**Background**
Battery laboratories cut round electrodes from coated foil for coin cells. Scissors and hollow punches leave burrs and flaking edges, which short the cells. They need a manual disc cutter: a small bench press with punch and die, worked by one hand, also inside a glove box.

**Goals**
- Cut 14 mm discs from coated foil. Exchangeable tools must later cover 3 to 24 mm.
- Burr on 20 micron foil no higher than 10 microns, and no creases in the sheet.
- Occasionally cut soft aluminium 0.5 mm thick, up to 24 mm in diameter. The press may then be bolted to the bench.
- Hand force at most 50 N on coated foil and 300 N on the thickest sheet.
- At least 20 mm of opening for gloved hands. Strip 50 mm wide, cut along its middle, must lie flat.
- The handle returns by itself. Discs are caught clean and removed without lifting the press.

**Constraints**
- To pass the antechamber: within 200 mm wide, 300 mm deep and 350 mm high with the handle anywhere in its swing, and at most 10 kg.
- On foil it stands on a smooth bench without being held down.
- 100,000 cuts, at up to 20 a minute. The tools may be reground.
- Dry argon or room air, electrode dust, wiping with alcohol.
- 1,000 presses a year, at a factory cost of at most 250 euros each with one set of tools.
- The maker is a small builder of laboratory equipment with sheet metal work, CNC turning and milling, grinding, 3D printing and an assembly bench. Regular suppliers offer castings, mouldings, gears, springs, heat treatment, plating, anodising and catalogue machine parts.

# The design

Heights are from the bench; "behind" and "in front" are from the punch's axis.

**What the cut asks**

1. **Two load cases.** The thickest job shears π × 24 × 0.5 = 37.7 mm² of soft aluminium. At about 69 MPa that is 2,600 N, the strength case. For coated foil I take 300 N including the clamping of the sheet, an estimate still to be tested.

2. **Stroke 25 mm.** The open gap is 22.5 mm. The sheet clamp stands 1 mm beyond the punch, and the punch enters the die by 1.5 mm.

**Getting the force from a short handle**

3. **Rack and pinion.** Cut and return spring together ask about 2,650 N. A plain lever with a 30 mm ram arm needs 2,650 / 300 × 30 = 265 mm of handle. With its pivot 30 mm behind the punch, the press would be about 350 mm deep, over the limit. A pinion of 15 mm pitch radius needs only 132 mm before friction. I take 180 mm, a ratio of 12. At 150 mm the hand would push 265 N, and gibs and bushes would take about 28 N more, which leaves only 7 N for the sleeve. The handle rests 54° above level and turns 95.5°. From 44° its ball would end 26 mm above the bench, too low for the hand.

4. **Teeth.** Module 1.5 with 20 teeth. The rack's tips are 17.3 mm wide, so the root stress is 2,650 / (17.3 × 1.5 × 0.32) = about 320 MPa. Pinion shaft and ram are 42CrMo4 with induction-hardened teeth.

5. **Lever.** With friction and the sleeve the thickest sheet asks about 264 N of the hand. Its 9.84 mm root then bears 264 × 170.5 / 93.5 = about 480 MPa, so it is 42CrMo4 too, to be ordered quenched and tempered (yield about 900 MPa). It leans out 20°, which carries the hand clear of the head.

**Holding five microns**

6. **Clearance.** A clean foil edge needs a tight pair: punch 13.99 in die 14.00, 5 microns a side, both in hardened D2.

7. **Ball guide.** A plain 20 mm bore, H7 on g6, has 7 to 41 microns of play, too much. A scraped dovetail could do it, but hand fitting does not suit the cost aim. A preloaded size 20 profile rail can be bought; the order must still name the preload. Its carriage bears an aluminium slide, and the ram is dowelled to that.

8. **Gibs.** The teeth push the ram forwards with 2,650 × tan 20° = 965 N. Two adjustable phosphor bronze gibs back it 9 mm below the pinion's axis, which relieves the carriage.

9. **Floating die.** Its M5 screws pass through 5.8 mm holes, so it centres on the punch before it is tightened. They stand 46 mm apart. At 36 mm a 24 mm opening would leave only 1 mm to their washers; at 46 mm such a die has a 5 mm wall. If thick sheet pushes outwards with half of its 2,600 N, a 1 mm land bears 1,300 / (2π × 5 × 1) = about 41 MPa. Flats at the die's front and back leave a spanner room at the stop's nut.

**Clamping, stripping and catching**

10. **Polyurethane sleeve.** It lands first and clamps the sheet, then pushes the waste off the punch. A sprung steel stripper would need guides and several parts.

11. **Way out.** The land is 1 mm deep and the punch goes 0.5 mm past it, so each disc leaves the land. It falls through a 26 mm hole into a loose tray in a tunnel.

12. **Ends of travel.** A heel on the slide lands on an M6 bolt behind the die, which sets the entry. Upwards, a polyurethane buffer meets the stud of a star knob, which sets the open height.

13. **Return spring.** Wire 1.25, mean diameter 12.25 and 18 working coils give about 0.75 N/mm: 29 N at rest, 48 N down.

**Weight where it helps**

14. **Steel below, aluminium above.** The C45 base holds the press down. In aluminium it would lose about 2.5 kg of ballast. Column and head in steel would add nearly 4 kg and break the 10 kg limit, so they are 6061.

15. **Bolted frame.** A cast C-frame needs patterns and still all the machined faces. At 1,000 a year, blocks from stock cost less to start. At 2,600 N the column's front M8 screws take about 4.5 kN each.

**Making**

- Base: milled from plate, top ground, chromed. Tunnel corners are rounded for the cutter.
- Column, head, slide: milled and anodised. The column's rail groove and head pad are cut in one set-up. The head's rooms open to the back, and its bush seats are bored from one side.
- Ram: turned, milled, rack cut, hardened, ground, chromed.
- Pinion shaft: turned, hobbed, hardened, ground. Twenty teeth need no undercut.
- Hubs: turned C45, chromed; the lever's hub is broached for a key.
- Lever: turned from rod, chromed.
- Punch, die: turned, milled, hardened, ground as a pair.
- Gibs, brass spring cap, C45 bush carrier: turned. Sleeve: cut from cast tube. Spring: coiled.
- Tray: injection-moulded antistatic ABS, with even walls and draft.
- Bought: rail and carriage, sintered bushes, key, knobs, drag screw, spring plug, pins, buffer, warning plate, feet and screws.

**Assembly**

1. Fit feet, dowels and stop bolt to the base.
2. Screw the rail to the column, run the carriage on, and screw the column down.
3. Screw the slide to the carriage, its lip against the reference side. Dowel and screw on the ram with lifter pin and buffer.
4. Fit left bush, knob, drag screw and warning plate to the head. Push it over the ram and screw it to the column.
5. Insert cap, spring and plug from below.
6. Insert the pinion from the right, meshed so that the lever will rest raised, then the carrier with the right bush, and lock it.
7. Press the lever into its hub and screw the ball on, then fit key, hubs and set screws.
8. Insert the gibs, set them to the lowered ram and lock them.
9. Clamp the punch, lower it into the loose die, tighten the die, set the stop, push the sleeve on and insert the tray.

**Check against the brief**

- 14 mm discs: met, by the 14.00 mm die.
- 3 to 24 mm tools: not met yet, as only the 14 mm set is drawn. The drop hole passes 24 mm, and the die's screws leave a 24 mm die its 5 mm wall. The other tools still have to be designed; the 24 mm punch needs a collar to back its sleeve, which is wider than the ram.
- Burr and creases: to be tested. I estimate that the punch's tip moves 1 to 4 microns sideways in a foil cut, which uses most of the clearance.
- Foil, 50 N: to be tested. If the punch needs 300 N, the hand needs (300 + 48) / 12 = 29 N before friction.
- Thick sheet, 300 N: to be tested. Cut and spring take 2,650 / 12 = 221 N, and at a friction of 0.1 the gibs and bushes take about 24 N. A 24 mm sleeve with the same wall has 178 mm² and is squeezed by 1.5 of its 23.5 mm during the cut. If its polyurethane has a modulus of 20 MPa, my estimate, that is about 230 N, or 19 N at the handle. Together they make 264 N; a test of such a sleeve has to confirm it. At the end of the pull the ball is 48 mm above the bench, which leaves room for gloved fingers. Such sheet takes tools with 0.03 mm a side. Scaled up from my foil estimate, the punch's tip would move 9 to 35 microns at 2,600 N and could touch the die. The frame's bending has to be worked out first, and the column stiffened or the clearance widened if it does.
- Opening 20 mm: met, 22.5 mm.
- Strip 50 mm: met, with a reground die too. The stop bolt begins 30.7 mm behind the axis and stands 4 mm above the die, so sheet wider than about 61 mm rides up on it.
- Self-return: to be tested. The spring lifts with 29 N or more, but gibs that are set too tight would hold the ram.
- Discs removed without lifting the press: met; the tray pulls out to the front. Whether the lightest foil always drops off the punch, and lands clean once the tools' storage oil is wiped off, is to be tested.
- Space, 200 × 300 × 350 mm: met, 176 wide, 276 deep with the lever level, 345 high at rest.
- Mass, 10 kg: met, 8.2 kg.
- Standing unheld on foil: to be tested. I estimate that with 50 N at the handle the feet need a friction of 0.28 at the end of the pull, and that the press tips at about 800 N at the punch. Two M8 threads underneath bolt it down for thick sheet.
- 100,000 cuts, up to 20 a minute: to be tested. That pace leaves 3 s for pull, return and moving the strip. The carriage runs 5 km in 100,000 cuts and has no grease nipple, so the open rail must be oiled. Regrinding the die uses up its 1 mm land, so only a few tenths of a millimetre can come off. On a 4 mm flange the screw heads would then stand proud and lift the strip. The flange is 3 mm thick, so they start 1 mm below the die's top.
- Argon, dust and alcohol: to be tested. Plating and anodising protect the large faces, but the bare tools must be oiled for storage.
- 250 euros: not costed. Stock blocks, the bought guide and turned parts are meant to serve it, but every piece and the assembly must be priced at 1,000 a year before release.

The punch has no guard. It moves only by hand and the sleeve covers its edge, but the sleeve yields, and a finger on the strip can be crushed or cut. A fixed guard low enough to keep fingers out would close the 20 mm opening. So an engraved plate on the front of the head warns the user to hold the strip clear of the die, and the instructions repeat it. The danger itself remains and is still open: either a guard that comes down ahead of the punch has to be designed, or the buyer must say whether a fixed one may narrow the opening. That answer isn't in yet.

design.py (build123d, millimetres) builds the pieces and their assembly, and ends with product, the parts list, where each made piece names the folder of its shop programs. Its other words: bodies: what moves as one, the first standing still; joins: how the copies of a body hold; joints: a tree, each at 0 in the pose drawn; after: joints that move first; holds_by: the pair that keeps a setting, or hand, or load; loose: taken away before the rest moves; stops: copies that meet at the end of a range; couples: gears, screws, belts and cables; springs: their two ends; order: each copy with the way it comes from, and how far; show: about six seconds of the product at work; comes_out: pulls right out; bends: pressed aside as the other moves; yearly: how many are made in a year; spec: the ratings, loads, sizes and flows of such a product.

FILE: design.py
"""Manual coin cell disc cutter: a rack-and-pinion hand press that blanks 14 mm electrodes."""
from math import acos, cos, degrees, pi, radians, sin, tan

from build123d import *


# Places in the product: y from the punch's axis, z from the bench.
STROKE = 25
EDGE = 1.5  # chamfer of base, column and head
PITCH = {4: 0.7, 5: 0.8, 6: 1, 8: 1.25, 10: 1.5, 16: 1.5}  # M16 is a fine thread
CLEAR = {4: (4.5, 8.5), 5: (5.5, 10), 6: (6.6, 11), 8: (9, 15)}  # clearance hole, counterbore
CAP = {4: (7, 3), 5: (8.5, 4), 6: (10, 5), 8: (13, 6)}  # ISO 4762 head and key

# Base
BASE_W, BASE_L, BASE_H, BASE_FRONT = 110, 160, 33, -62
TUNNEL_W, TUNNEL_H, TUNNEL_R = 41, 20, 2
TUNNEL_END, TUNNEL_END_R = 30, 9
FEET_OUT = 2  # the base stands clear of the bench
FEET_D, FEET_H, FEET_INSET, RECESS_D = 16, 5, 10, 16.5  # rubber feet in recesses
BASE_TOP, BASE_Y = FEET_OUT + BASE_H, BASE_FRONT + BASE_L / 2
ANCHOR_X, ANCHOR_TAP = 38, 16  # two M8 from below: for thick sheet the press is bolted to the bench
DROP_D = 26  # passes the largest disc
STOP_Y, STOP_TAP = 36.5, 18  # the depth stop

# Tools
DISC_D = 14
DIE_D, DIE_DEPTH, DIE_H, DIE_FLANGE = 59, 49, 10, 3
DIE_STRIP, DIE_SCREWS, DIE_TAP = 34, 46, 8.5  # room for a 24 mm opening; the screw heads end 1 below the strip, for regrinding
DIE_HOLE = 5.8  # ISO 273 coarse: the die floats 0.4 to centre on the punch
DIE_STEP = 3.5  # where the opening widens
DIE_LAND, DIE_FLARE, DIE_RELIEF, DIE_ROOT = 1, 14.6, 16, 0.5  # the opening flares from the land down to the step
DIE_PLAY = 0.01  # 5 microns a side for foil, ground as a pair
DIE_ENTRY = DIE_LAND + 0.5  # the punch pushes each disc out of the land
PUNCH_D, PUNCH_L = DISC_D - DIE_PLAY, 22.5
SOCKET_D, SOCKET_L = 10, 14.5  # tool socket 10 H7, as DIN 810
SHANK_D, SHANK_L, SHANK_EDGE, SHANK_FLAT, FLAT_L = SOCKET_D - 0.02, 13, 0.8, 4.5, 6
NECK_R = 0.5  # grinding relief under the shank
HOLLOW_D, HOLLOW_H, RIM = 10, 0.5, 0.3  # the face is hollowed to a bevelled rim
SLEEVE_D, SLEEVE_BORE, SLEEVE_L = 18, 13.6, PUNCH_L + 1

# Ball guide: profile rail 20 with a square block
RAIL_W, RAIL_H, RAIL_WAIST, RAIL_L, RAIL_PITCH, RAIL_Z = 20, 17.5, 14.6, 134, 60, 123
RAIL_HOLE, RAIL_HEAD, RAIL_SINK = 6, 9.5, 8.5
GUIDE_H, BLOCK_GAP, BLOCK_W, BLOCK_L, BLOCK_STEEL = 30, 4.6, 44, 77.5, 50.5
BLOCK_ACROSS, BLOCK_ALONG, BLOCK_TAP = 32, 36, 6

# Column
COLUMN_W, COLUMN_T, COLUMN_H, COLUMN_Y = 50, 35, 189, 59
ARM_H = 61  # the pad that carries the head
SEAT_W, SEAT_DEPTH, SEAT_END, SEAT_R, RAIL_TAP = RAIL_W + 0.04, 1.5, 162, 7, 13  # the rail's groove
FOOT_ACROSS, FOOT_ALONG, FOOT_SINK, FOOT_TAP = 30, 18, 10, 20  # four M8 from below
DOWEL_D, DOWEL_L, DOWEL_IN = 6, 20, 14
DOWEL_TIGHT, DOWEL_SLIP = DOWEL_D - 0.02, DOWEL_D + 0.02

# Drive: module 1.5, 20 degrees
MODULE, TEETH, PRESSURE, BACKLASH, FACE = 1.5, 20, 20, 0.2, 20
PITCH_R, TOOTH_PITCH = MODULE * TEETH / 2, MODULE * pi
FEED = radians(PITCH_R)  # mm a degree
SWING = STROKE / FEED
RACK_FLAT, RACK_FROM, RACK_GAPS = 5, 66, 10
SHAFT_Y, SHAFT_Z = RACK_FLAT - MODULE + PITCH_R, 183
BUSH_BORE, BUSH_D, BUSH_L, FLANGE_D, FLANGE_T = 20, 26, 20, 32, 3
COLLAR_D, END_FLOAT = 25, 0.1  # the pinion's collars run between the bushes' flanges
BUSH_TIGHT = BUSH_D + 0.04  # r7, in a seat H7
PORT_D, CARRIER_D, CARRIER_SCREW_X = 34, 33.96, 29  # the right bush's carrier slides out, and the pinion after it
HUB_BORE = 16  # keyed shaft end, only as long as its hub
JOURNAL_D, STUB_D = BUSH_BORE - 0.05, HUB_BORE - 0.02
KEY_W, KEY_L, KEY_IN_SHAFT, KEY_IN_HUB = 5, 16, 3, 2.3  # DIN 6885 B

# Head
HEAD_W, HEAD_H, HEAD_FRONT, HEAD_BACK, HEAD_Z = 68, 99, -43, 40, 134
PANEL_W, PANEL_H, PANEL_T = 51, 82, 4
PLATE_W, PLATE_H, PLATE_T, PLATE_Z = 36, 18, 0.8, 160  # the warning on the panel
ROOM_W, ROOM_H, ROOM_FRONT, ROOM_R = 22, 90.5, -11, 8.5  # the ram's room
BAY_W, BAY_H, BAY_FRONT = 54, 29.5, 5  # the slide's room
SLOT_W, SLOT_FROM, SLOT_TO, SLOT_FRONT = 9, 48, 86, -19.5  # the lifter's slot
MOUNT_X, MOUNT_ZS, MOUNT_DOWEL_Z, MOUNT_SINK, MOUNT_TAP = 17, (204.5, 216.5), 169, 7, 15
ARM_T = COLUMN_Y - HEAD_BACK
FLANGE_X = ROOM_W / 2 + FLANGE_T
CARRIER_L = HEAD_W / 2 - FLANGE_X
KNOB_Y = 2
DRAG_Z, DRAG_SINK = 229, 22  # the screw whose nylon tip is tightened onto the knob's stud
GREASE_D, GREASE_AT = 5, (6.5, 28)  # hole over the pinion's teeth, behind the knob

# Two gibs back the ram opposite the pinion. They take the teeth's side thrust and the depth stop's moment off the ball guide.
# Each is screwed up to the lowered ram until it has no play, and locked by a second screw
GIB_D, GIB_FROM, GIB_TO, GIB_Z = 8.4, 1.5, 17, 174
GIB_SCREW, GIB_SCREW_L, GIB_TAP = 10, 8, 19.5

# Ram and slide
RAM_D, RAM_L, RAM_EDGE, CLAMP_Z, RAM_SCREW_ZS, RAM_SINK = 20, 130, 0.5, 5, (22.5, 41.5), 5
RAM_Z = BASE_TOP + DIE_H - DIE_ENTRY + STROKE + PUNCH_L
TOP_EDGE, BUFFER_D, BUFFER_H = 2.5, 10, 3  # the ram's solid top lands on hard polyurethane, its edge clear of the room's corners
SEAT_FLAT, SEAT_FROM, SEAT_TO, RAM_TAP, RAM_DOWEL_ZS = 7, 5, 62, 10, (32, 52)  # the flat that is dowelled to the slide
SLIDE_W, SLIDE_H, SLIDE_Z, SLIDE_EDGE, SLIDE_SINK, SLIDE_HOLE_Z = 49, 56, 96.5, 2, 9, 8
SLIDE_T = COLUMN_Y + SEAT_DEPTH - GUIDE_H - SEAT_FLAT
LIP_H = 3  # the shoulder that is set against the carriage's reference side
TAIL_W, TAIL_L, TAIL_STEP, TAIL_R = 18, 22.5, 9, 7  # clears the sleeve of a 24 mm punch
HEEL_T, HEEL_H, HEEL_R = 34.5, 8.5, 2  # lands on the depth stop
BLOCK_Z = SLIDE_Z + SLIDE_HOLE_Z + BLOCK_ALONG / 2
STOP_Z = SLIDE_Z - TAIL_L - STROKE

# Return spring
LIFTER_D, LIFTER_L, LIFTER_WALL, LIFTER_SLOT = 5, 24, 1, 0.6  # spring pin ISO 8752, its slot in the line of the load
LIFTER_IN, LIFTER_Z = 7, 124
SPRING_Y, SPRING_D, WIRE, COILS, SPRING_FREE = -24, 13.5, 1.25, 18, 100
PLUG_D, PLUG_L, PLUG_TAP, WELL_H = 16, 12, 15, 88
CAP_D, CAP_T, SPIGOT_D, SPIGOT_L = 14, 5, 10, 6
SPRING_Z = HEAD_Z + PLUG_L
SPRING_L = RAM_Z + LIFTER_Z - LIFTER_D / 2 - CAP_T - SPRING_Z

# Hubs, lever and knobs
HUB_D, HUB_END_D, HUB_L, HUB_X = 45, 35, 19, 34.5
LEVER_D, LEVER_L, LEVER_UP, LEVER_OUT, LEVER_ROOT = 10, 168.5, 54, 20, 4.5
LEVER_START, LEVER_IN, LEVER_HOLE, LEVER_TIGHT = 10.3, 11, 9.8, 9.84  # its plain end is pressed into the hub
BALL_THREAD, BALL_THREAD_L = 8, 11
LEAD_IN, THREAD_EDGE, RELIEF_D, RELIEF_W = 0.5, 1, 6.2, 2.5  # chamfers and thread relief
BALL_D, BALL_H = 32, 29
INSERT_D, INSERT_L, BALL_DEPTH = 12, 13.5, 12  # DIN 319 E
KNOB_D, KNOB_H, KNOB_HUB_D, KNOB_HUB_H, STUD_D, STUD_L = 49, 25, 25, 12.5, 8, 16
KNOB_Z = RAM_Z + RAM_L + BUFFER_H + STUD_L

# Disc tray, deep in the tunnel
TRAY_W, TRAY_L, TRAY_H, TRAY_R, TRAY_WALL, TRAY_DRAFT = 40, 60, 19, 9, 1.5, 1
TAB_W, TAB_L, HOOK_H = 20, 26, 3

UP = (Align.CENTER, Align.CENTER, Align.MIN)
DOWN = (Align.CENTER, Align.CENTER, Align.MAX)
FEET = [(x * (BASE_W / 2 - FEET_INSET), BASE_Y + y * (BASE_L / 2 - FEET_INSET)) for x in (-1, 1) for y in (-1, 1)]
ANCHORS = [(-ANCHOR_X, BASE_Y), (ANCHOR_X, BASE_Y)]
FOOT_SCREWS = [(x * FOOT_ACROSS / 2, (COLUMN_T + y * FOOT_ALONG) / 2) for x in (-1, 1) for y in (-1, 1)]
FOOT_DOWELS = [(0, (COLUMN_T + y * FOOT_ALONG) / 2) for y in (-1, 1)]
MOUNT_SCREWS = [(x, z) for x in (-MOUNT_X, MOUNT_X) for z in MOUNT_ZS]
RAIL_SCREW_ZS = [RAIL_Z + i * RAIL_PITCH for i in (-1, 0, 1)]
BLOCK_SCREWS = [(x * BLOCK_ACROSS / 2, SLIDE_HOLE_Z + i * BLOCK_ALONG) for x in (-1, 1) for i in (0, 1)]
FIRST_GAP = SHAFT_Z - RAM_Z + (180 + LEVER_UP + 180 / TEETH) % (360 / TEETH) * FEED - 3 * TOOTH_PITCH
KEY_WAY = (0, cos(radians(LEVER_UP)), -sin(radians(LEVER_UP)))  # the key lies opposite the lever
LEVER_SEAT = Pos(0, 0, LEVER_ROOT) * Rot(0, LEVER_OUT - 90, 0)  # the lever's axis in its hub


def front(x, y, z):
    """A place whose own z points to the user."""
    return Pos(x, y, z) * Rot(90, 0, 0)


def back(x, y, z):
    return Pos(x, y, z) * Rot(-90, 0, 0)


def under(x, y, z):
    return Pos(x, y, z) * Rot(180, 0, 0)


def beside(x, y, z):
    """A place whose own z points out of the side that it lies on."""
    return Plane((x, y, z), (0, 1, 0), (x, 0, 0)).location


def tapped(d, depth):
    """A blind thread, drilled three pitches deeper."""
    Hole(d / 2, depth)
    Hole(round(d - PITCH[d], 1) / 2, depth + 3 * PITCH[d])


def counterbored(d, depth):
    CounterBoreHole(CLEAR[d][0] / 2, CLEAR[d][1] / 2, depth)


def make_base():
    with BuildPart() as base:
        with BuildSketch(Pos(0, BASE_Y)) as plan:
            Rectangle(BASE_W, BASE_L)
            chamfer(plan.vertices(), EDGE)
        extrude(amount=BASE_H)
        chamfer(base.edges().group_by(Axis.Z)[-1], EDGE)
        with BuildPart(mode=Mode.SUBTRACT) as tunnel:
            with BuildSketch(Pos(0, TUNNEL_END)):
                RectangleRounded(TUNNEL_W, BASE_L, TUNNEL_END_R, align=(Align.CENTER, Align.MAX))
            extrude(amount=TUNNEL_H)
            fillet(tunnel.edges().group_by(Axis.Z)[-1], TUNNEL_R)
        mouth = base.faces().sort_by(Axis.Y)[0].edges()
        chamfer([e for e in mouth if abs(e.center().X) < TUNNEL_W / 2 + 1 and e.center().Z < TUNNEL_H + 1], EDGE)
        with Locations([under(x, y, 0) for x, y in FEET]):
            Hole(RECESS_D / 2, FEET_H - FEET_OUT)
        with Locations([under(x, y, 0) for x, y in ANCHORS]):
            tapped(8, ANCHOR_TAP)
        Hole(DROP_D / 2)
        with Locations((-DIE_SCREWS / 2, 0, BASE_H), (DIE_SCREWS / 2, 0, BASE_H)):
            tapped(5, DIE_TAP)
        with Locations((0, STOP_Y, BASE_H)):
            tapped(6, STOP_TAP)
        with Locations([(x, COLUMN_Y + y, BASE_H) for x, y in FOOT_DOWELS]):
            Hole(DOWEL_TIGHT / 2, DOWEL_IN + 2)
        with Locations([under(x, COLUMN_Y + y, 0) for x, y in FOOT_SCREWS]):
            counterbored(8, FOOT_SINK)
    return base.part


def make_column():
    with BuildPart() as column:
        Box(COLUMN_W, COLUMN_T, COLUMN_H, align=(Align.CENTER, Align.MIN, Align.MIN))
        with Locations((0, 0, COLUMN_H)):
            Box(COLUMN_W, ARM_T, ARM_H, align=(Align.CENTER, Align.MAX, Align.MAX))
        chamfer(column.faces().sort_by(Axis.Y)[-1].edges(), EDGE)
        with BuildSketch(front(0, SEAT_DEPTH, 0)):
            RectangleRounded(SEAT_W, 2 * SEAT_END, SEAT_R)
        extrude(amount=ARM_T + SEAT_DEPTH, mode=Mode.SUBTRACT)
        with Locations([front(0, SEAT_DEPTH, z - BASE_TOP) for z in RAIL_SCREW_ZS]):
            tapped(5, RAIL_TAP)
        with Locations([back(x, COLUMN_T, z - BASE_TOP) for x, z in MOUNT_SCREWS]):
            counterbored(6, MOUNT_SINK)
        with Locations([front(x, -ARM_T, MOUNT_DOWEL_Z - BASE_TOP) for x in (-MOUNT_X, MOUNT_X)]):
            Hole(DOWEL_TIGHT / 2, DOWEL_IN + 2)
        with Locations([under(x, y, 0) for x, y in FOOT_SCREWS]):
            tapped(8, FOOT_TAP)
        with Locations([under(x, y, 0) for x, y in FOOT_DOWELS]):
            Hole(DOWEL_SLIP / 2, DOWEL_L - DOWEL_IN + 1)
    return column.part


def make_head():
    with BuildPart() as head:
        with BuildSketch(front(0, HEAD_BACK, HEAD_H / 2)) as outline:
            Rectangle(HEAD_W, HEAD_H)
            chamfer(outline.vertices(), EDGE)
        extrude(amount=HEAD_BACK - HEAD_FRONT)
        chamfer(head.edges().group_by(Axis.Y)[0] + head.edges().group_by(Axis.Y)[-1], EDGE)
        with BuildSketch(front(0, HEAD_FRONT, HEAD_H / 2)):
            Rectangle(PANEL_W, PANEL_H)
        extrude(amount=PANEL_T, taper=45)
        for width, height, floor in (ROOM_W, ROOM_H, ROOM_FRONT), (BAY_W, BAY_H, BAY_FRONT):
            with BuildSketch(back(0, floor, 0)):
                RectangleRounded(width, 2 * height, ROOM_R)
            extrude(amount=HEAD_BACK - floor, mode=Mode.SUBTRACT)
        with BuildSketch(back(0, SLOT_FRONT, (SLOT_FROM + SLOT_TO) / 2)):
            SlotOverall(SLOT_TO - SLOT_FROM, SLOT_W, rotation=90)
        extrude(amount=ROOM_FRONT - SLOT_FRONT, mode=Mode.SUBTRACT)
        with Locations(beside(HEAD_W / 2, SHAFT_Y, SHAFT_Z - HEAD_Z)):
            CounterBoreHole(BUSH_D / 2, PORT_D / 2, HEAD_W / 2 + FLANGE_X)
        with Locations(back(CARRIER_SCREW_X, HEAD_BACK, SHAFT_Z - HEAD_Z)):
            Hole(4 / 2, HEAD_BACK - SHAFT_Y)
        with Locations([beside(x * HEAD_W / 2, ROOM_FRONT, GIB_Z - HEAD_Z) for x in (-1, 1)]):
            CounterBoreHole((GIB_SCREW - PITCH[GIB_SCREW]) / 2, GIB_SCREW / 2, GIB_TAP)
        with Locations(under(0, SPRING_Y, 0)):
            CounterBoreHole((PLUG_D - PITCH[PLUG_D]) / 2, PLUG_D / 2, PLUG_TAP, WELL_H)
        with Locations((0, KNOB_Y, HEAD_H)):
            Hole(STUD_D / 2, HEAD_H - ROOM_H + 2)
        with Locations((*GREASE_AT, HEAD_H)):
            Hole(GREASE_D / 2, HEAD_H - ROOM_H + ROOM_R)
        with Locations(back(0, HEAD_BACK, DRAG_Z - HEAD_Z)):
            CounterBoreHole(4 / 2, CLEAR[4][0] / 2, DRAG_SINK, HEAD_BACK - KNOB_Y)
        with Locations([back(x, HEAD_BACK, z - HEAD_Z) for x, z in MOUNT_SCREWS]):
            tapped(6, MOUNT_TAP)
        with Locations([back(x, HEAD_BACK, MOUNT_DOWEL_Z - HEAD_Z) for x in (-MOUNT_X, MOUNT_X)]):
            Hole(DOWEL_SLIP / 2, DOWEL_L - DOWEL_IN + 1)
    return head.part


def make_slide():
    with BuildPart() as slide:
        Box(SLIDE_W, SLIDE_T, SLIDE_H, align=(Align.CENTER, Align.MIN, Align.MIN))
        chamfer(slide.faces().sort_by(Axis.Y)[0].edges().filter_by(Axis.Z), SLIDE_EDGE)
        with Locations((-SLIDE_W / 2, SLIDE_T, 0)):
            Box((SLIDE_W - BLOCK_W) / 2, LIP_H, SLIDE_H, align=Align.MIN)
        with BuildSketch(Plane.YZ) as tail:
            Polygon((TAIL_STEP, 0), (TAIL_STEP, -TAIL_L), (HEEL_T, -TAIL_L), (HEEL_T, HEEL_H - TAIL_L),
                    (SLIDE_T, HEEL_H - TAIL_L), (SLIDE_T, 0), align=None)
            fillet(tail.vertices().sort_by_distance((SLIDE_T, HEEL_H - TAIL_L))[0], HEEL_R)
        extrude(amount=TAIL_W / 2, both=True)
        fillet([e for e in slide.edges().filter_by(Axis.Y) if abs(e.center().Z) < 1 and abs(e.center().X) < TAIL_W], TAIL_R)
        with Locations([front(x, 0, z) for x, z in BLOCK_SCREWS]):
            counterbored(5, SLIDE_SINK)
        with Locations([front(0, 0, RAM_Z + z - SLIDE_Z) for z in RAM_SCREW_ZS]):
            tapped(4, RAM_TAP)
        with Locations([front(0, 0, RAM_Z + z - SLIDE_Z) for z in RAM_DOWEL_ZS]):
            Hole(DOWEL_TIGHT / 2, DOWEL_IN + 2)
    return slide.part


def make_ram():
    flank = tan(radians(PRESSURE))
    root, mouth = TOOTH_PITCH / 4 - 1.25 * MODULE * flank, TOOTH_PITCH / 4 + MODULE * flank
    with BuildPart() as ram:
        Cylinder(RAM_D / 2, RAM_L, align=UP)
        chamfer(ram.edges().sort_by(Axis.Z)[0], RAM_EDGE)
        chamfer(ram.edges().sort_by(Axis.Z)[-1], TOP_EDGE)
        Hole(SOCKET_D / 2, SOCKET_L)
        with BuildSketch(Plane.YZ):
            with Locations((SEAT_FLAT, SEAT_FROM)):
                Rectangle(RAM_D, SEAT_TO - SEAT_FROM, align=(Align.MIN, Align.MIN))
            with Locations((RACK_FLAT, RACK_FROM)):
                Rectangle(RAM_D, RAM_L, align=(Align.MIN, Align.MIN))
            with Locations([(RACK_FLAT, FIRST_GAP + i * TOOTH_PITCH) for i in range(RACK_GAPS)]):
                Polygon((0, -mouth), (0, mouth), (-2.25 * MODULE, root), (-2.25 * MODULE, -root), align=None)
        extrude(amount=RAM_D, both=True, mode=Mode.SUBTRACT)
        with Locations([front(0, -RAM_D / 2, z) for z in RAM_SCREW_ZS]):
            counterbored(4, RAM_SINK)
        with Locations([back(0, SEAT_FLAT, z) for z in RAM_DOWEL_ZS]):
            Hole(DOWEL_SLIP / 2, DOWEL_L - DOWEL_IN + 1)
        with Locations(front(0, -RAM_D / 2, CLAMP_Z)):
            Hole(5 / 2, RAM_D / 2)
        with Locations(front(0, -RAM_D / 2, LIFTER_Z)):
            Hole(LIFTER_D / 2, LIFTER_IN + 1)
    return ram.part


def make_gib():
    with BuildPart() as gib:
        with Locations((0, 0, GIB_FROM)):
            Cylinder(GIB_D / 2, GIB_TO - GIB_FROM, align=UP)
        with Locations(front(-ROOM_FRONT, 0, 0)):  # hollowed to the ram
            Hole(RAM_D / 2)
    return gib.part


def flank_point(r, side):
    """A point of the involute at radius r, on the tooth that follows the x axis."""
    base_r = PITCH_R * cos(radians(PRESSURE))
    roll, pressure = acos(min(base_r / r, 1)), radians(PRESSURE)
    half = (TOOTH_PITCH / 2 - BACKLASH) / (2 * PITCH_R) + tan(pressure) - pressure - tan(roll) + roll
    return Vector(r, 0).rotate(Axis.Z, 180 / TEETH + side * degrees(half))


def make_pinion_shaft():
    root, tip = PITCH_R - 1.25 * MODULE, PITCH_R + MODULE
    radii = [PITCH_R * cos(radians(PRESSURE)), PITCH_R, (PITCH_R + tip) / 2, tip]
    with BuildPart() as shaft:
        Cylinder(STUB_D / 2, 2 * (HUB_X + HUB_L))
        chamfer(shaft.edges().filter_by(GeomType.CIRCLE), 0.5)
        Cylinder(JOURNAL_D / 2, 2 * HUB_X)
        Cylinder(COLLAR_D / 2, ROOM_W - 2 * END_FLOAT)
        with BuildSketch(mode=Mode.PRIVATE) as tooth:
            with BuildLine():
                for side in (-1, 1):
                    Spline([flank_point(r, side) for r in radii])
                RadiusArc(flank_point(tip, -1), flank_point(tip, 1), -tip)
                Polyline(flank_point(radii[0], -1), (0, 0), flank_point(radii[0], 1))
            make_face()
        with BuildSketch():
            Circle(root)
            with PolarLocations(0, TEETH):
                add(tooth.sketch)
        extrude(amount=FACE / 2, both=True)
        with BuildSketch(Plane.YZ.offset(HUB_BORE / 2 - KEY_IN_SHAFT)):
            with Locations((0, HUB_X + HUB_L)):  # the keyway is open at the lever's end
                SlotCenterToCenter(2 * KEY_L, KEY_W, rotation=90)
        extrude(amount=KEY_W, mode=Mode.SUBTRACT)
    return shaft.part


def make_bush_carrier():
    return make_tube(CARRIER_D, BUSH_D, CARRIER_L)


def make_end_hub():
    with BuildPart() as hub:
        Cone(HUB_D / 2, HUB_END_D / 2, HUB_L, align=UP)
        Hole(HUB_BORE / 2)
        with Locations(Pos(HUB_D / 2, 0, HUB_L / 2) * Rot(0, 90, 0)):  # for the set screw
            Hole(5 / 2, HUB_D / 2)
    return hub.part


def make_lever_hub():
    with BuildPart() as hub:
        add(make_end_hub())
        Box(HUB_BORE / 2 + KEY_IN_HUB, KEY_W, HUB_L, align=(Align.MIN, Align.CENTER, Align.MIN), mode=Mode.SUBTRACT)
        with Locations(LEVER_SEAT * Pos(0, 0, HUB_BORE / 4)):
            Cylinder(LEVER_HOLE / 2, HUB_D, align=UP, mode=Mode.SUBTRACT)
    return hub.part


def make_lever():
    with BuildPart() as lever:
        Cylinder(LEVER_TIGHT / 2, LEVER_IN, align=UP)
        with Locations((0, 0, LEVER_IN)):
            Cylinder(LEVER_D / 2, LEVER_L - LEVER_IN, align=UP)
        Cylinder(BALL_THREAD / 2, LEVER_L + BALL_THREAD_L, align=UP)
        chamfer(lever.edges().sort_by(Axis.Z)[0], LEAD_IN)
        chamfer(lever.edges().sort_by(Axis.Z)[-1], THREAD_EDGE)
        with BuildSketch(Plane.XY.offset(LEVER_L)):
            Circle(LEVER_D / 2)
            Circle(RELIEF_D / 2, mode=Mode.SUBTRACT)
        extrude(amount=RELIEF_W, mode=Mode.SUBTRACT)
    return lever.part


def make_punch():
    with BuildPart() as punch:
        with BuildSketch(Plane.XZ):
            Polygon((0, HOLLOW_H), (HOLLOW_D / 2, HOLLOW_H), (PUNCH_D / 2 - RIM, 0), (PUNCH_D / 2, 0), (PUNCH_D / 2, PUNCH_L),
                    (SHANK_D / 2, PUNCH_L), (SHANK_D / 2, PUNCH_L + SHANK_L), (0, PUNCH_L + SHANK_L), align=None)
            with Locations((SHANK_D / 2, PUNCH_L + NECK_R)):
                Circle(NECK_R, mode=Mode.SUBTRACT)
        revolve(axis=Axis.Z)
        chamfer(punch.edges().sort_by(Axis.Z)[-1], SHANK_EDGE)
        with Locations((0, -SHANK_FLAT, PUNCH_L + CLAMP_Z)):
            Box(SHANK_D, 1, FLAT_L, align=(Align.CENTER, Align.MAX, Align.CENTER), mode=Mode.SUBTRACT)
    return punch.part


def make_die():
    with BuildPart() as die:
        Cylinder(DIE_D / 2, DIE_H, align=UP)
        Box(2 * DIE_D, DIE_DEPTH, 3 * DIE_H, mode=Mode.INTERSECT)  # flats, clear of the stop's nut
        with Locations((0, 0, DIE_FLANGE)):
            with GridLocations(DIE_STRIP + DIE_D, 0, 2, 1):
                Box(DIE_D, DIE_D, DIE_H, align=UP, mode=Mode.SUBTRACT)
        fillet(die.edges().filter_by(Axis.Y).group_by(Axis.Z)[0], DIE_ROOT)
        Hole(DISC_D / 2)
        Hole(DIE_RELIEF / 2, DIE_H - DIE_STEP)
        with Locations((0, 0, DIE_H - DIE_STEP)):
            Cone(DIE_FLARE / 2, DISC_D / 2, DIE_STEP - DIE_LAND, align=UP, mode=Mode.SUBTRACT)
        with GridLocations(DIE_SCREWS, 0, 2, 1):
            Hole(DIE_HOLE / 2)
    return die.part


def make_tube(outside, bore, length):
    with BuildPart() as tube:
        Cylinder(outside / 2, length, align=UP)
        Hole(bore / 2)
    return tube.part


def make_stripper_sleeve():
    return make_tube(SLEEVE_D, SLEEVE_BORE, SLEEVE_L)


def make_return_spring():
    return make_tube(SPRING_D, SPRING_D - 2 * WIRE, SPRING_L)


def make_spring_cap():
    with BuildPart() as cap:
        Cylinder(CAP_D / 2, CAP_T, align=UP)
        Cylinder(SPIGOT_D / 2, SPIGOT_L, align=DOWN)
        chamfer(cap.edges().sort_by(Axis.Z)[0], 0.5)
    return cap.part


def make_tray():
    with BuildPart() as tray:
        for wall, mode in (0, Mode.ADD), (TRAY_WALL, Mode.SUBTRACT):
            with BuildPart(mode=mode) as form:
                with BuildSketch(under(0, 0, 0)):
                    RectangleRounded(TRAY_W - 2 * wall, TRAY_L - 2 * wall, TRAY_R - wall)
                extrude(amount=TRAY_H - wall, taper=TRAY_DRAFT)
                fillet(form.edges().group_by(Axis.Z)[0], 2 * TRAY_WALL - wall)
        with BuildSketch(Pos(0, (TRAY_WALL - TRAY_L) / 2)) as tab:
            Rectangle(TAB_W, TAB_L, align=(Align.CENTER, Align.MAX))
            fillet(tab.vertices().group_by(Axis.Y)[0], 3)
        extrude(amount=-TRAY_WALL)
        with BuildSketch(under(0, 1.5 * TRAY_WALL - TRAY_L / 2 - TAB_L, -TRAY_WALL)):  # a hook for the fingertip
            SlotOverall(TAB_W - 6, TRAY_WALL)
        extrude(amount=HOOK_H, taper=2 * TRAY_DRAFT)
    return tray.part


# Bought parts
def make_cap_screw(d, length):
    with BuildPart() as screw:
        Cylinder(CAP[d][0] / 2, d, align=UP)
        Cylinder(d / 2, length, align=DOWN)
        ends = screw.edges().filter_by(GeomType.CIRCLE).sort_by(Axis.Z)
        chamfer([ends[0], ends[-1]], 0.1 * d)
        with BuildSketch(Plane.XY.offset(d)):
            RegularPolygon(CAP[d][1] / 2, 6, major_radius=False)
        extrude(amount=-0.55 * d, mode=Mode.SUBTRACT)
    return screw.part


def make_set_screw(d, length):
    with BuildPart() as screw:
        Cylinder(d / 2, length, align=DOWN)
        chamfer(screw.edges().sort_by(Axis.Z)[0], 0.12 * d)
        with BuildSketch():
            RegularPolygon(d / 4, 6, major_radius=False)
        extrude(amount=-d / 2, mode=Mode.SUBTRACT)
    return screw.part


def make_hexagon(height):
    """The M6 hexagon of nut and bolt, its corners turned off."""
    with BuildPart() as hexagon:
        Cylinder(5.8, height, align=UP)
        chamfer(hexagon.edges().filter_by(GeomType.CIRCLE), 0.7)
        with BuildSketch():
            RegularPolygon(5, 6, major_radius=False)
        extrude(amount=height, mode=Mode.INTERSECT)
    return hexagon.part


def make_stop_bolt():
    with BuildPart() as bolt:
        add(make_hexagon(4))
        Cylinder(6 / 2, 25, align=DOWN)
        chamfer(bolt.edges().sort_by(Axis.Z)[0], 0.6)
    return bolt.part


def make_lock_nut():
    with BuildPart() as nut:
        add(make_hexagon(5.2))
        Hole(6 / 2)
    return nut.part


def make_pin(d, length):
    with BuildPart() as pin:
        Cylinder(d / 2, length, align=UP)
        chamfer(pin.edges().filter_by(GeomType.CIRCLE), 0.1 * d)
    return pin.part


def make_spring_pin():
    with BuildPart() as pin:
        Cylinder(LIFTER_D / 2, LIFTER_L, align=DOWN)
        chamfer(pin.edges().filter_by(GeomType.CIRCLE), 1, LIFTER_WALL / 2)
        Hole(LIFTER_D / 2 - LIFTER_WALL)
        Box(LIFTER_SLOT, LIFTER_D, LIFTER_L, align=(Align.CENTER, Align.MAX, Align.MAX), mode=Mode.SUBTRACT)
    return pin.part


def make_key():
    with BuildPart() as key:
        Box(KEY_L, KEY_W, KEY_W, align=UP)
    return key.part


def make_bush():
    with BuildPart() as bush:
        with Locations((0, 0, FLANGE_T)):
            Cylinder(FLANGE_D / 2, FLANGE_T, align=DOWN)
            Cylinder(BUSH_TIGHT / 2, BUSH_L, align=DOWN)
        Hole(BUSH_BORE / 2)
        rims = bush.edges().filter_by(GeomType.CIRCLE).group_by(Axis.Z)
        chamfer(rims[0] + rims[-1], 0.6)
    return bush.part


def make_rubber_pad(d, height):
    with BuildPart() as pad:
        Cone(0.42 * d, d / 2, height, align=DOWN)
    return pad.part


def make_buffer():
    with BuildPart() as buffer:
        Cylinder(BUFFER_D / 2, BUFFER_H, align=UP)
    return buffer.part


def make_warning_plate():
    with BuildPart() as plate:
        Box(PLATE_W, PLATE_H, PLATE_T, align=UP)
    return plate.part


def make_plug():
    with BuildPart() as plug:
        Cylinder(PLUG_D / 2, PLUG_L, align=DOWN)
        Cylinder(21 / 2, 3, align=UP)
        ends = plug.edges().filter_by(GeomType.CIRCLE).sort_by(Axis.Z)
        chamfer([ends[0], ends[-1]], 0.8)
        with BuildSketch(Plane.XY.offset(3)):
            RegularPolygon(8 / 2, 6, major_radius=False)
        extrude(amount=-7.5, mode=Mode.SUBTRACT)
    return plug.part


def rail_bar(length, play):
    w, waist, h = RAIL_W / 2 + play, RAIL_WAIST / 2 + play, RAIL_H
    with BuildPart() as bar:
        with BuildSketch(Plane.XZ):
            Polygon((0, 0), (w, 0), (w, 0.45 * h), (waist, 0.58 * h), (waist, 0.68 * h), (w, 0.8 * h), (w, h + play), (0, h + play), align=None)
            mirror(about=Plane.YZ)
        extrude(amount=length / 2, both=True)
    return bar.part


def make_rail():
    with BuildPart() as rail:
        add(rail_bar(RAIL_L, 0))
        with Locations([(0, z - RAIL_Z, RAIL_H) for z in RAIL_SCREW_ZS]):
            CounterBoreHole(RAIL_HOLE / 2, RAIL_HEAD / 2, RAIL_SINK)
    return rail.part


def make_carriage():
    with BuildPart() as carriage:
        with Locations((0, 0, BLOCK_GAP)):
            Box(BLOCK_W, BLOCK_STEEL, GUIDE_H - BLOCK_GAP, align=UP)
            Box(BLOCK_W - 1, BLOCK_L, GUIDE_H - BLOCK_GAP - 1, align=UP)  # end caps
        add(rail_bar(BLOCK_L, 0.05), mode=Mode.SUBTRACT)
        with Locations((0, 0, GUIDE_H)), GridLocations(BLOCK_ACROSS, BLOCK_ALONG, 2, 2):
            Hole(5 / 2, BLOCK_TAP)
    return carriage.part


def make_star_knob():
    valley, scallop, dome = 18.5, 11, 75
    with BuildPart() as knob:
        with BuildSketch(Plane.XY.offset(KNOB_HUB_H)) as star:
            Circle(KNOB_D / 2)
            with PolarLocations(valley + scallop, 5, 90):
                Circle(scallop, mode=Mode.SUBTRACT)
            fillet([v for v in star.vertices() if abs(v.Y) > 1], 5)
        extrude(amount=KNOB_H - KNOB_HUB_H)
        with Locations(front(0, 0, KNOB_H - dome)):
            Sphere(dome, mode=Mode.INTERSECT)
        fillet(knob.faces().sort_by(Axis.Z)[-1].edges() + knob.faces().sort_by(Axis.Z)[0].edges(), 1)
        Cylinder(KNOB_HUB_D / 2, KNOB_HUB_H, align=UP)
        fillet(knob.edges().sort_by(Axis.Z)[0], 2)
        Hole(STUD_D / 2, KNOB_HUB_H)
    return knob.part


def make_ball():
    with BuildPart() as ball:
        with Locations((0, 0, BALL_H - BALL_D / 2)):
            Sphere(BALL_D / 2)
        split(bisect_by=Plane.XY)
        Hole(INSERT_D / 2, INSERT_L)
    return ball.part


def make_ball_insert():
    with BuildPart() as insert:
        Cylinder(INSERT_D / 2, INSERT_L, align=UP)
        Hole(BALL_THREAD / 2, BALL_DEPTH)
    return insert.part

if __name__ == "__main__":
    right, left = (Plane((x * HUB_X, SHAFT_Y, SHAFT_Z), KEY_WAY, (x, 0, 0)).location for x in (1, -1))
    lever = right * LEVER_SEAT * Pos(0, 0, LEVER_START)
    key_floor, crosswise = HUB_BORE / 2 - KEY_IN_SHAFT, Rot(0, 90, 0)
    gibs = [Plane((0, ROOM_FRONT, GIB_Z), (0, 1, 0), (x, 0, 0)).location for x in (1, -1)]
    rail_y, slide_y, stud_y = COLUMN_Y + SEAT_DEPTH, SEAT_FLAT, KNOB_Y + STUD_D / 2
    die_screws = [Pos(x * DIE_SCREWS / 2, 0, BASE_TOP + DIE_FLANGE) for x in (-1, 1)]
    dowel = make_pin(DOWEL_D, DOWEL_L)
    assembly = Compound(children=[
        Pos(0, 0, FEET_OUT) * make_base(),  # Base-1
        Pos(0, COLUMN_Y, BASE_TOP) * make_column(),  # Column-1
        Pos(0, 0, HEAD_Z) * make_head(),  # Head-1
        Pos(0, slide_y, SLIDE_Z) * make_slide(),  # Slide-1
        Pos(0, 0, RAM_Z) * make_ram(),  # Ram-1
        *[at * make_gib() for at in gibs],  # Gib
        right * Pos(0, 0, -HUB_X) * make_pinion_shaft(),  # Pinion shaft-1
        beside(FLANGE_X, SHAFT_Y, SHAFT_Z) * make_bush_carrier(),  # Bush carrier-1
        right * make_lever_hub(),  # Lever hub-1
        left * make_end_hub(),  # End hub-1
        lever * make_lever(),  # Lever-1
        Pos(0, 0, RAM_Z - PUNCH_L) * make_punch(),  # Punch-1
        Pos(0, 0, RAM_Z - SLEEVE_L) * make_stripper_sleeve(),  # Stripper sleeve-1
        Pos(0, 0, BASE_TOP) * make_die(),  # Die-1
        Pos(0, SPRING_Y, SPRING_Z) * make_return_spring(),  # Return spring-1
        Pos(0, SPRING_Y, SPRING_Z + SPRING_L) * make_spring_cap(),  # Spring cap-1
        Pos(0, TUNNEL_END - TRAY_L / 2, TRAY_H) * make_tray(),  # Tray-1
        front(0, rail_y, RAIL_Z) * make_rail(),  # Rail-1
        front(0, rail_y, BLOCK_Z) * make_carriage(),  # Carriage-1
        *[beside(x * FLANGE_X, SHAFT_Y, SHAFT_Z) * Rot(180, 0, 0) * make_bush() for x in (1, -1)],  # Bush
        back(CARRIER_SCREW_X, SHAFT_Y + CARRIER_D / 2 + 5, SHAFT_Z) * make_set_screw(4, 5),  # Carrier screw-1
        *[at * Pos(0, 0, GIB_TO + i * GIB_SCREW_L) * make_set_screw(GIB_SCREW, GIB_SCREW_L) for at in gibs for i in (1, 2)],  # Gib screw
        right * Pos(key_floor, 0, HUB_L - KEY_L / 2) * crosswise * make_key(),  # Key-1
        right * Pos(key_floor + KEY_W + 8, 0, HUB_L / 2) * crosswise * make_set_screw(5, 8),  # Hub screw-1
        left * Pos(STUB_D / 2 + 8, 0, HUB_L / 2) * crosswise * make_set_screw(5, 8),  # Hub screw-2
        lever * Pos(0, 0, LEVER_L) * make_ball(),  # Ball knob-1
        lever * Pos(0, 0, LEVER_L) * make_ball_insert(),  # Ball insert-1
        Pos(0, KNOB_Y, KNOB_Z) * make_star_knob(),  # Star knob-1
        Pos(0, KNOB_Y, KNOB_Z - STUD_L) * make_pin(STUD_D, STUD_L + KNOB_HUB_H),  # Knob stud-1
        back(0, stud_y + 10, DRAG_Z) * make_set_screw(4, 9),  # Drag screw-1
        back(0, stud_y, DRAG_Z) * make_pin(2, 1),  # Drag tip-1
        under(0, SPRING_Y, HEAD_Z) * make_plug(),  # Spring plug-1
        back(0, LIFTER_IN - RAM_D / 2, RAM_Z + LIFTER_Z) * make_spring_pin(),  # Lifter pin-1
        Pos(0, 0, RAM_Z + RAM_L) * make_buffer(),  # Buffer-1
        front(0, HEAD_FRONT - PANEL_T, PLATE_Z) * make_warning_plate(),  # Warning plate-1
        *[Pos(x, y, FEET_H) * make_rubber_pad(FEET_D, FEET_H) for x, y in FEET],  # Foot
        Pos(0, STOP_Y, STOP_Z - 4) * make_stop_bolt(),  # Stop bolt-1
        Pos(0, STOP_Y, BASE_TOP) * make_lock_nut(),  # Lock nut-1
        *[Pos(x, COLUMN_Y + y, BASE_TOP - DOWEL_IN) * dowel for x, y in FOOT_DOWELS],  # Dowel
        *[front(x, HEAD_BACK + DOWEL_IN, MOUNT_DOWEL_Z) * dowel for x in (-MOUNT_X, MOUNT_X)],  # Dowel
        *[front(0, slide_y + DOWEL_IN, RAM_Z + z) * dowel for z in RAM_DOWEL_ZS],  # Dowel
        *[under(x, COLUMN_Y + y, FEET_OUT + FOOT_SINK) * make_cap_screw(8, 40) for x, y in FOOT_SCREWS],  # Column screw
        *[back(x, COLUMN_Y + COLUMN_T - MOUNT_SINK, z) * make_cap_screw(6, 60) for x, z in MOUNT_SCREWS],  # Head screw
        *[front(0, rail_y - RAIL_H + RAIL_SINK, z) * make_cap_screw(5, 20) for z in RAIL_SCREW_ZS],  # Rail screw
        *[front(x, slide_y + SLIDE_SINK, SLIDE_Z + z) * make_cap_screw(5, 20) for x, z in BLOCK_SCREWS],  # Slide screw
        *[front(0, RAM_SINK - RAM_D / 2, RAM_Z + z) * make_cap_screw(4, 20) for z in RAM_SCREW_ZS],  # Ram screw
        front(0, -SHANK_FLAT - 8, RAM_Z + CLAMP_Z) * make_cap_screw(5, 8),  # Punch screw-1
        *[at * make_tube(10, 5.3, 1) for at in die_screws],  # Washer
        *[at * Pos(0, 0, 1) * make_cap_screw(5, 12) for at in die_screws],  # Die screw
    ])


def copies(name, count):
    return [f"{name}-{i + 1}" for i in range(count)]


def thread(male, d, start, end):
    return {"male": male, "d": d, "pitch": PITCH[d], "from": list(start), "to": list(end)}


def put(names, way, travel):
    return {"put": names, "from": list(way), "travel": travel}


GUIDE = f"profile rail and carriage 20, standard, {RAIL_L} long, 17.8 kN"
BALL = "ball knob with brass insert DIN 319 E32, M8, black"
STAR = "star knob 50, five lobes, M8x16 stud"
DRAG = "nylon-tipped grub screw M4x10"
ABOVE, BELOW, AHEAD, BEHIND, RIGHT, LEFT = (0, 0, 1), (0, 0, -1), (0, -1, 0), (0, 1, 0), (1, 0, 0), (-1, 0, 0)
LEVER_WAY = Vector(RIGHT) * sin(radians(LEVER_OUT)) - Vector(KEY_WAY) * cos(radians(LEVER_OUT))

product = {
    "name": "Manual coin cell disc cutter",
    "yearly": 1000,
    "pieces": {
        "Base": {"folder": "base", "material": "steel C45", "finish": "chrome"},
        "Column": {"folder": "column", "material": "aluminium 6061-T6", "finish": "anodised aluminium"},
        "Head": {"folder": "head", "material": "aluminium 6061-T6", "finish": "anodised aluminium"},
        "Slide": {"folder": "slide", "material": "aluminium 6061-T6", "finish": "anodised aluminium"},
        "Ram": {"folder": "ram", "material": "alloy steel 42CrMo4", "finish": "chrome"},
        "Gib": {"folder": "gib", "material": "phosphor bronze", "finish": "bronze"},
        "Pinion shaft": {"folder": "pinion_shaft", "material": "alloy steel 42CrMo4", "finish": "ground steel"},
        "Bush carrier": {"folder": "bush_carrier", "material": "steel C45", "finish": "blackened steel"},
        "Lever hub": {"folder": "lever_hub", "material": "steel C45", "finish": "chrome"},
        "End hub": {"folder": "end_hub", "material": "steel C45", "finish": "chrome"},
        "Lever": {"folder": "lever", "material": "alloy steel 42CrMo4", "finish": "chrome",
                  "threads": [thread(True, BALL_THREAD, (0, 0, LEVER_L), (0, 0, LEVER_L + BALL_THREAD_L))]},
        "Punch": {"folder": "punch", "material": "tool steel D2", "finish": "ground steel"},
        "Die": {"folder": "die", "material": "tool steel D2", "finish": "ground steel"},
        "Stripper sleeve": {"folder": "stripper_sleeve", "material": "rubber PU", "finish": "#c8a040 plastic"},
        "Return spring": {"folder": "return_spring", "material": "spring steel", "finish": "spring steel"},
        "Spring cap": {"folder": "spring_cap", "material": "brass C360", "finish": "brass"},
        "Tray": {"folder": "tray", "material": "ABS", "finish": "black plastic"},  # an antistatic grade
        "Rail": {"bought": GUIDE, "material": "bearing steel", "finish": "ground steel", "grams": 296},
        "Carriage": {"bought": GUIDE, "material": "bearing steel", "finish": "ground steel", "grams": 300,
                     "threads": [thread(False, 5, at.position, at.position - (0, 0, BLOCK_TAP))
                                 for at in Pos(0, 0, GUIDE_H) * GridLocations(BLOCK_ACROSS, BLOCK_ALONG, 2, 2)]},
        "Bush": {"bought": "flanged sintered bush 20 x 26 x 20, flange 32 x 3", "material": "sintered bronze", "finish": "bronze", "grams": 34},
        "Key": {"bought": "square-ended parallel key DIN6885 B 5 x 5 x 16, steel C45", "material": "steel C45", "finish": "bright steel", "grams": 3},
        "Ball knob": {"bought": BALL, "material": "phenolic plastic", "finish": "polished black plastic", "grams": 21},
        "Ball insert": {"bought": BALL, "material": "brass", "finish": "brass", "grams": 7,
                        "threads": [thread(False, BALL_THREAD, (0, 0, 0), (0, 0, BALL_DEPTH))]},
        "Star knob": {"bought": STAR, "material": "phenolic plastic", "finish": "polished black plastic", "grams": 28},
        "Knob stud": {"bought": STAR, "material": "zinc steel", "finish": "zinc steel", "grams": 11,
                      "threads": [thread(True, STUD_D, (0, 0, 0), (0, 0, STUD_L))]},
        "Drag screw": {"bought": DRAG, "material": "steel, 45H", "finish": "black steel", "grams": 0.6,
                       "threads": [thread(True, 4, (0, 0, 0), (0, 0, -9))]},
        "Drag tip": {"bought": DRAG, "material": "pa66", "finish": "white nylon", "grams": 0.01},
        "Spring plug": {"bought": "screw plug DIN908 M16x1.5, steel, hexagon socket 8", "material": "mild steel S235",
                        "finish": "zinc steel", "grams": 22, "threads": [thread(True, PLUG_D, (0, 0, 0), (0, 0, -PLUG_L))]},
        "Lifter pin": {"bought": "slotted spring pin ISO 8752 5 x 24, heavy duty, 17.54 kN", "material": "spring steel",
                       "finish": "oiled spring steel", "grams": 2.2},
        "Foot": {"bought": "FOOT 16x5"},
        "Buffer": {"bought": "self-adhesive polyurethane buffer disc 10 x 3, 95 Shore A", "material": "rubber PU",
                   "finish": "black rubber", "grams": 0.3},
        "Warning plate": {"bought": "self-adhesive engraved plate 36 x 18 x 0.8, hand crushing sign and 'Hold the strip clear of the die'",
                          "material": "ABS", "finish": "#f0c020 plastic", "grams": 0.5},
        "Dowel": {"bought": "ISO2338 6x20"},
        "Hub screw": {"bought": "ISO4026 M5x8"},
        "Gib screw": {"bought": "ISO4026 M10x8"},
        "Carrier screw": {"bought": "ISO4026 M4x5"},
        "Stop bolt": {"bought": "ISO4017 M6x25"},
        "Lock nut": {"bought": "ISO4032 M6"},
        "Column screw": {"bought": "ISO4762 M8x40"},
        "Head screw": {"bought": "ISO4762 M6x60"},
        "Rail screw": {"bought": "ISO4762 M5x20"},
        "Slide screw": {"bought": "ISO4762 M5x20", "finish": "stainless steel"},
        "Ram screw": {"bought": "ISO4762 M4x20", "finish": "stainless steel"},
        "Punch screw": {"bought": "ISO4762 M5x8", "finish": "stainless steel"},
        "Die screw": {"bought": "ISO4762 M5x12", "finish": "stainless steel"},
        "Washer": {"bought": "ISO7089 M5", "finish": "stainless steel"},
    },
    "bodies": {
        "frame": ["Base-1"],  # with the stop bolt, which is screwed up or down to set the punch's entry and locked by its nut
        "lever": ["Pinion shaft-1", "Lever hub-1", "End hub-1", "Lever-1", "Ball knob-1", "Ball insert-1", "Key-1", *copies("Hub screw", 2)],
        "ram": ["Ram-1", "Slide-1", "Carriage-1", "Punch-1", "Stripper sleeve-1", "Punch screw-1", "Lifter pin-1", "Spring cap-1",
                "Buffer-1", "Dowel-5", "Dowel-6", *copies("Slide screw", 4), *copies("Ram screw", 2)],  # only the spring holds the cap to the lifter pin
        "knob": ["Star knob-1", "Knob stud-1"],
        "tray": ["Tray-1"],
    },
    "joins": [["Bush-1", "Bush carrier-1", "press"], ["Bush-2", "Head-1", "press"], ["Lifter pin-1", "Ram-1", "press"],
              ["Dowel-1", "Base-1", "press"], ["Dowel-2", "Base-1", "press"], ["Dowel-3", "Column-1", "press"], ["Dowel-4", "Column-1", "press"],
              ["Dowel-5", "Slide-1", "press"], ["Dowel-6", "Slide-1", "press"], ["Lever-1", "Lever hub-1", "press"],
              ["Warning plate-1", "Head-1", "glue"], ["Buffer-1", "Ram-1", "glue"], *[[foot, "Base-1", "glue"] for foot in copies("Foot", 4)],  # self-adhesive
              ["Stripper sleeve-1", "Punch-1", "press"],  # stretched on; it slides on the punch as it is squeezed
              ["Ball insert-1", "Ball knob-1", "press"]],  # the ball comes moulded over its knurled insert
    "joints": [
        {"name": "pull", "type": "hinge", "on": "frame", "moves": "lever", "at": [0, SHAFT_Y, SHAFT_Z], "axis": RIGHT, "range": [0, SWING]},
        {"name": "stroke", "type": "slide", "on": "frame", "moves": "ram", "at": [0, COLUMN_Y + SEAT_DEPTH - GUIDE_H, BLOCK_Z], "axis": BELOW, "range": [0, STROKE]},
        {"name": "open height", "type": "screw", "on": "frame", "moves": "knob", "at": [0, KNOB_Y, KNOB_Z], "axis": BELOW, "pitch": PITCH[STUD_D],
         "range": [-2520, 1800], "comes_out": True, "after": {"pull": 30}, "holds_by": ["Drag tip-1", "Knob stud-1"]},
        {"name": "tray", "type": "slide", "on": "frame", "moves": "tray", "at": [0, 0, 0], "axis": AHEAD, "range": [0, 100], "loose": True},
    ],
    "couples": [{"follows": "stroke", "drive": "pull", "ratio": FEED, "between": ["Ram-1", "Pinion shaft-1"]}],
    "stops": [{"joint": "stroke", "at": 0, "between": ["Buffer-1", "Knob stud-1"]},
              {"joint": "stroke", "at": STROKE, "between": ["Slide-1", "Stop bolt-1"]}],
    "springs": [{"copy": "Return spring-1", "from": ["frame", [0, SPRING_Y, SPRING_Z]], "to": ["ram", [0, SPRING_Y, SPRING_Z + SPRING_L]]}],
    "bends": [["Stripper sleeve-1", "Die-1"]],
    "order": [
        {"put": ["Base-1"]},
        put(copies("Foot", 4), BELOW, 10), put(copies("Dowel", 2), ABOVE, 20),
        {"group": "stop", "steps": [{"put": ["Stop bolt-1"]}, put(["Lock nut-1"], BELOW, 25)]}, put(["@stop"], ABOVE, 20),
        {"group": "column", "steps": [
            {"put": ["Column-1"]}, put(["Dowel-3", "Dowel-4"], AHEAD, 20),
            put(["Rail-1"], AHEAD, 30), put(copies("Rail screw", 3), AHEAD, 40), put(["Carriage-1"], BELOW, 130)]},
        put(["@column"], ABOVE, 30), put(copies("Column screw", 4), BELOW, 50),
        {"group": "slide", "steps": [{"put": ["Slide-1"]}, put(["Dowel-5", "Dowel-6"], AHEAD, 20)]},
        put(["@slide"], AHEAD, 110), put(copies("Slide screw", 4), AHEAD, 40),
        {"group": "ram", "steps": [{"put": ["Ram-1"]}, put(["Lifter pin-1"], AHEAD, 15), put(["Buffer-1"], ABOVE, 10)]},
        put(["@ram"], AHEAD, 40), put(copies("Ram screw", 2), AHEAD, 30),
        {"group": "head", "steps": [
            {"put": ["Head-1"]}, put(["Bush-2"], RIGHT, 70), put(["Star knob-1", "Knob stud-1"], ABOVE, 25),
            put(["Drag screw-1", "Drag tip-1"], BEHIND, 40), put(["Warning plate-1"], AHEAD, 10)]},
        put(["@head"], AHEAD, 80), put(copies("Head screw", 4), BEHIND, 70),
        put(["Spring cap-1"], BELOW, 80), put(["Return spring-1"], BELOW, 75), put(["Spring plug-1"], BELOW, 20),
        {"group": "carrier", "steps": [{"put": ["Bush carrier-1"]}, put(["Bush-1"], LEFT, 25)]},
        put(["Pinion shaft-1"], RIGHT, 95), put(["@carrier"], RIGHT, 45), put(["Carrier screw-1"], BEHIND, 10),
        {"group": "handle", "steps": [
            {"put": ["Lever hub-1"]}, put(["Lever-1"], LEVER_WAY, 20),
            put(["Ball knob-1", "Ball insert-1"], LEVER_WAY, 20)]},  # with thread locker
        put(["Key-1"], KEY_WAY, 10), put(["@handle"], RIGHT, 25), put(["End hub-1"], LEFT, 25), put(copies("Hub screw", 2), KEY_WAY, 15),
        *[put([name], RIGHT, 35) for name in ("Gib-1", "Gib screw-1", "Gib screw-2")],
        *[put([name], LEFT, 35) for name in ("Gib-2", "Gib screw-3", "Gib screw-4")],
        put(["Punch-1"], BELOW, 15), put(["Punch screw-1"], AHEAD, 15),
        # The loose die is eased onto the bare punch by hand and lowered with it before its screws are tightened
        put(["Die-1"], AHEAD, 90), put(copies("Washer", 2), ABOVE, 10), put(copies("Die screw", 2), ABOVE, 15),
        {"put": ["Stripper sleeve-1"], "path": [[0, 0, -PUNCH_L], [0, -40, 0]]},
        put(["Tray-1"], AHEAD, 100),
    ],
    "show": [{"move": {"pull": SWING}, "seconds": 1.5}, {"move": {"pull": 0}, "seconds": 1},
             {"move": {"pull": SWING}, "seconds": 1}, {"move": {"pull": 0}, "seconds": 1},
             {"move": {"tray": 70}, "seconds": 1}, {"move": {"tray": 0}, "seconds": 0.8}],
    "spec": {
        "grams": 8200,  # the solid steel base is its ballast
        "work": [{"drive": "pull", "by": "hand", "out": "stroke", "travel": STROKE, "newtons": 300}],  # coated foil and the sleeve
        "loads": [{"on": "Punch-1", "newtons": 2600, "way": ABOVE, "at": [0, 0, RAM_Z - PUNCH_L]},  # 0.5 mm aluminium, in 24 mm tools with 0.03 a side
                  {"on": "Die-1", "newtons": 2600, "way": BELOW, "at": [0, 0, BASE_TOP + DIE_H]},
                  {"joint": "pull", "newtons": 221}],  # before friction and the sleeve, which bring the hand to about 264
        "mates": [["Ram-1", "tool socket 10 H7"], ["Base-1", "die seat, two M5 46 apart"], ["Base-1", "M8"],
                  ["Column-1", "rail bed 20"], ["Slide-1", "square block 20 table"]],
    },
}
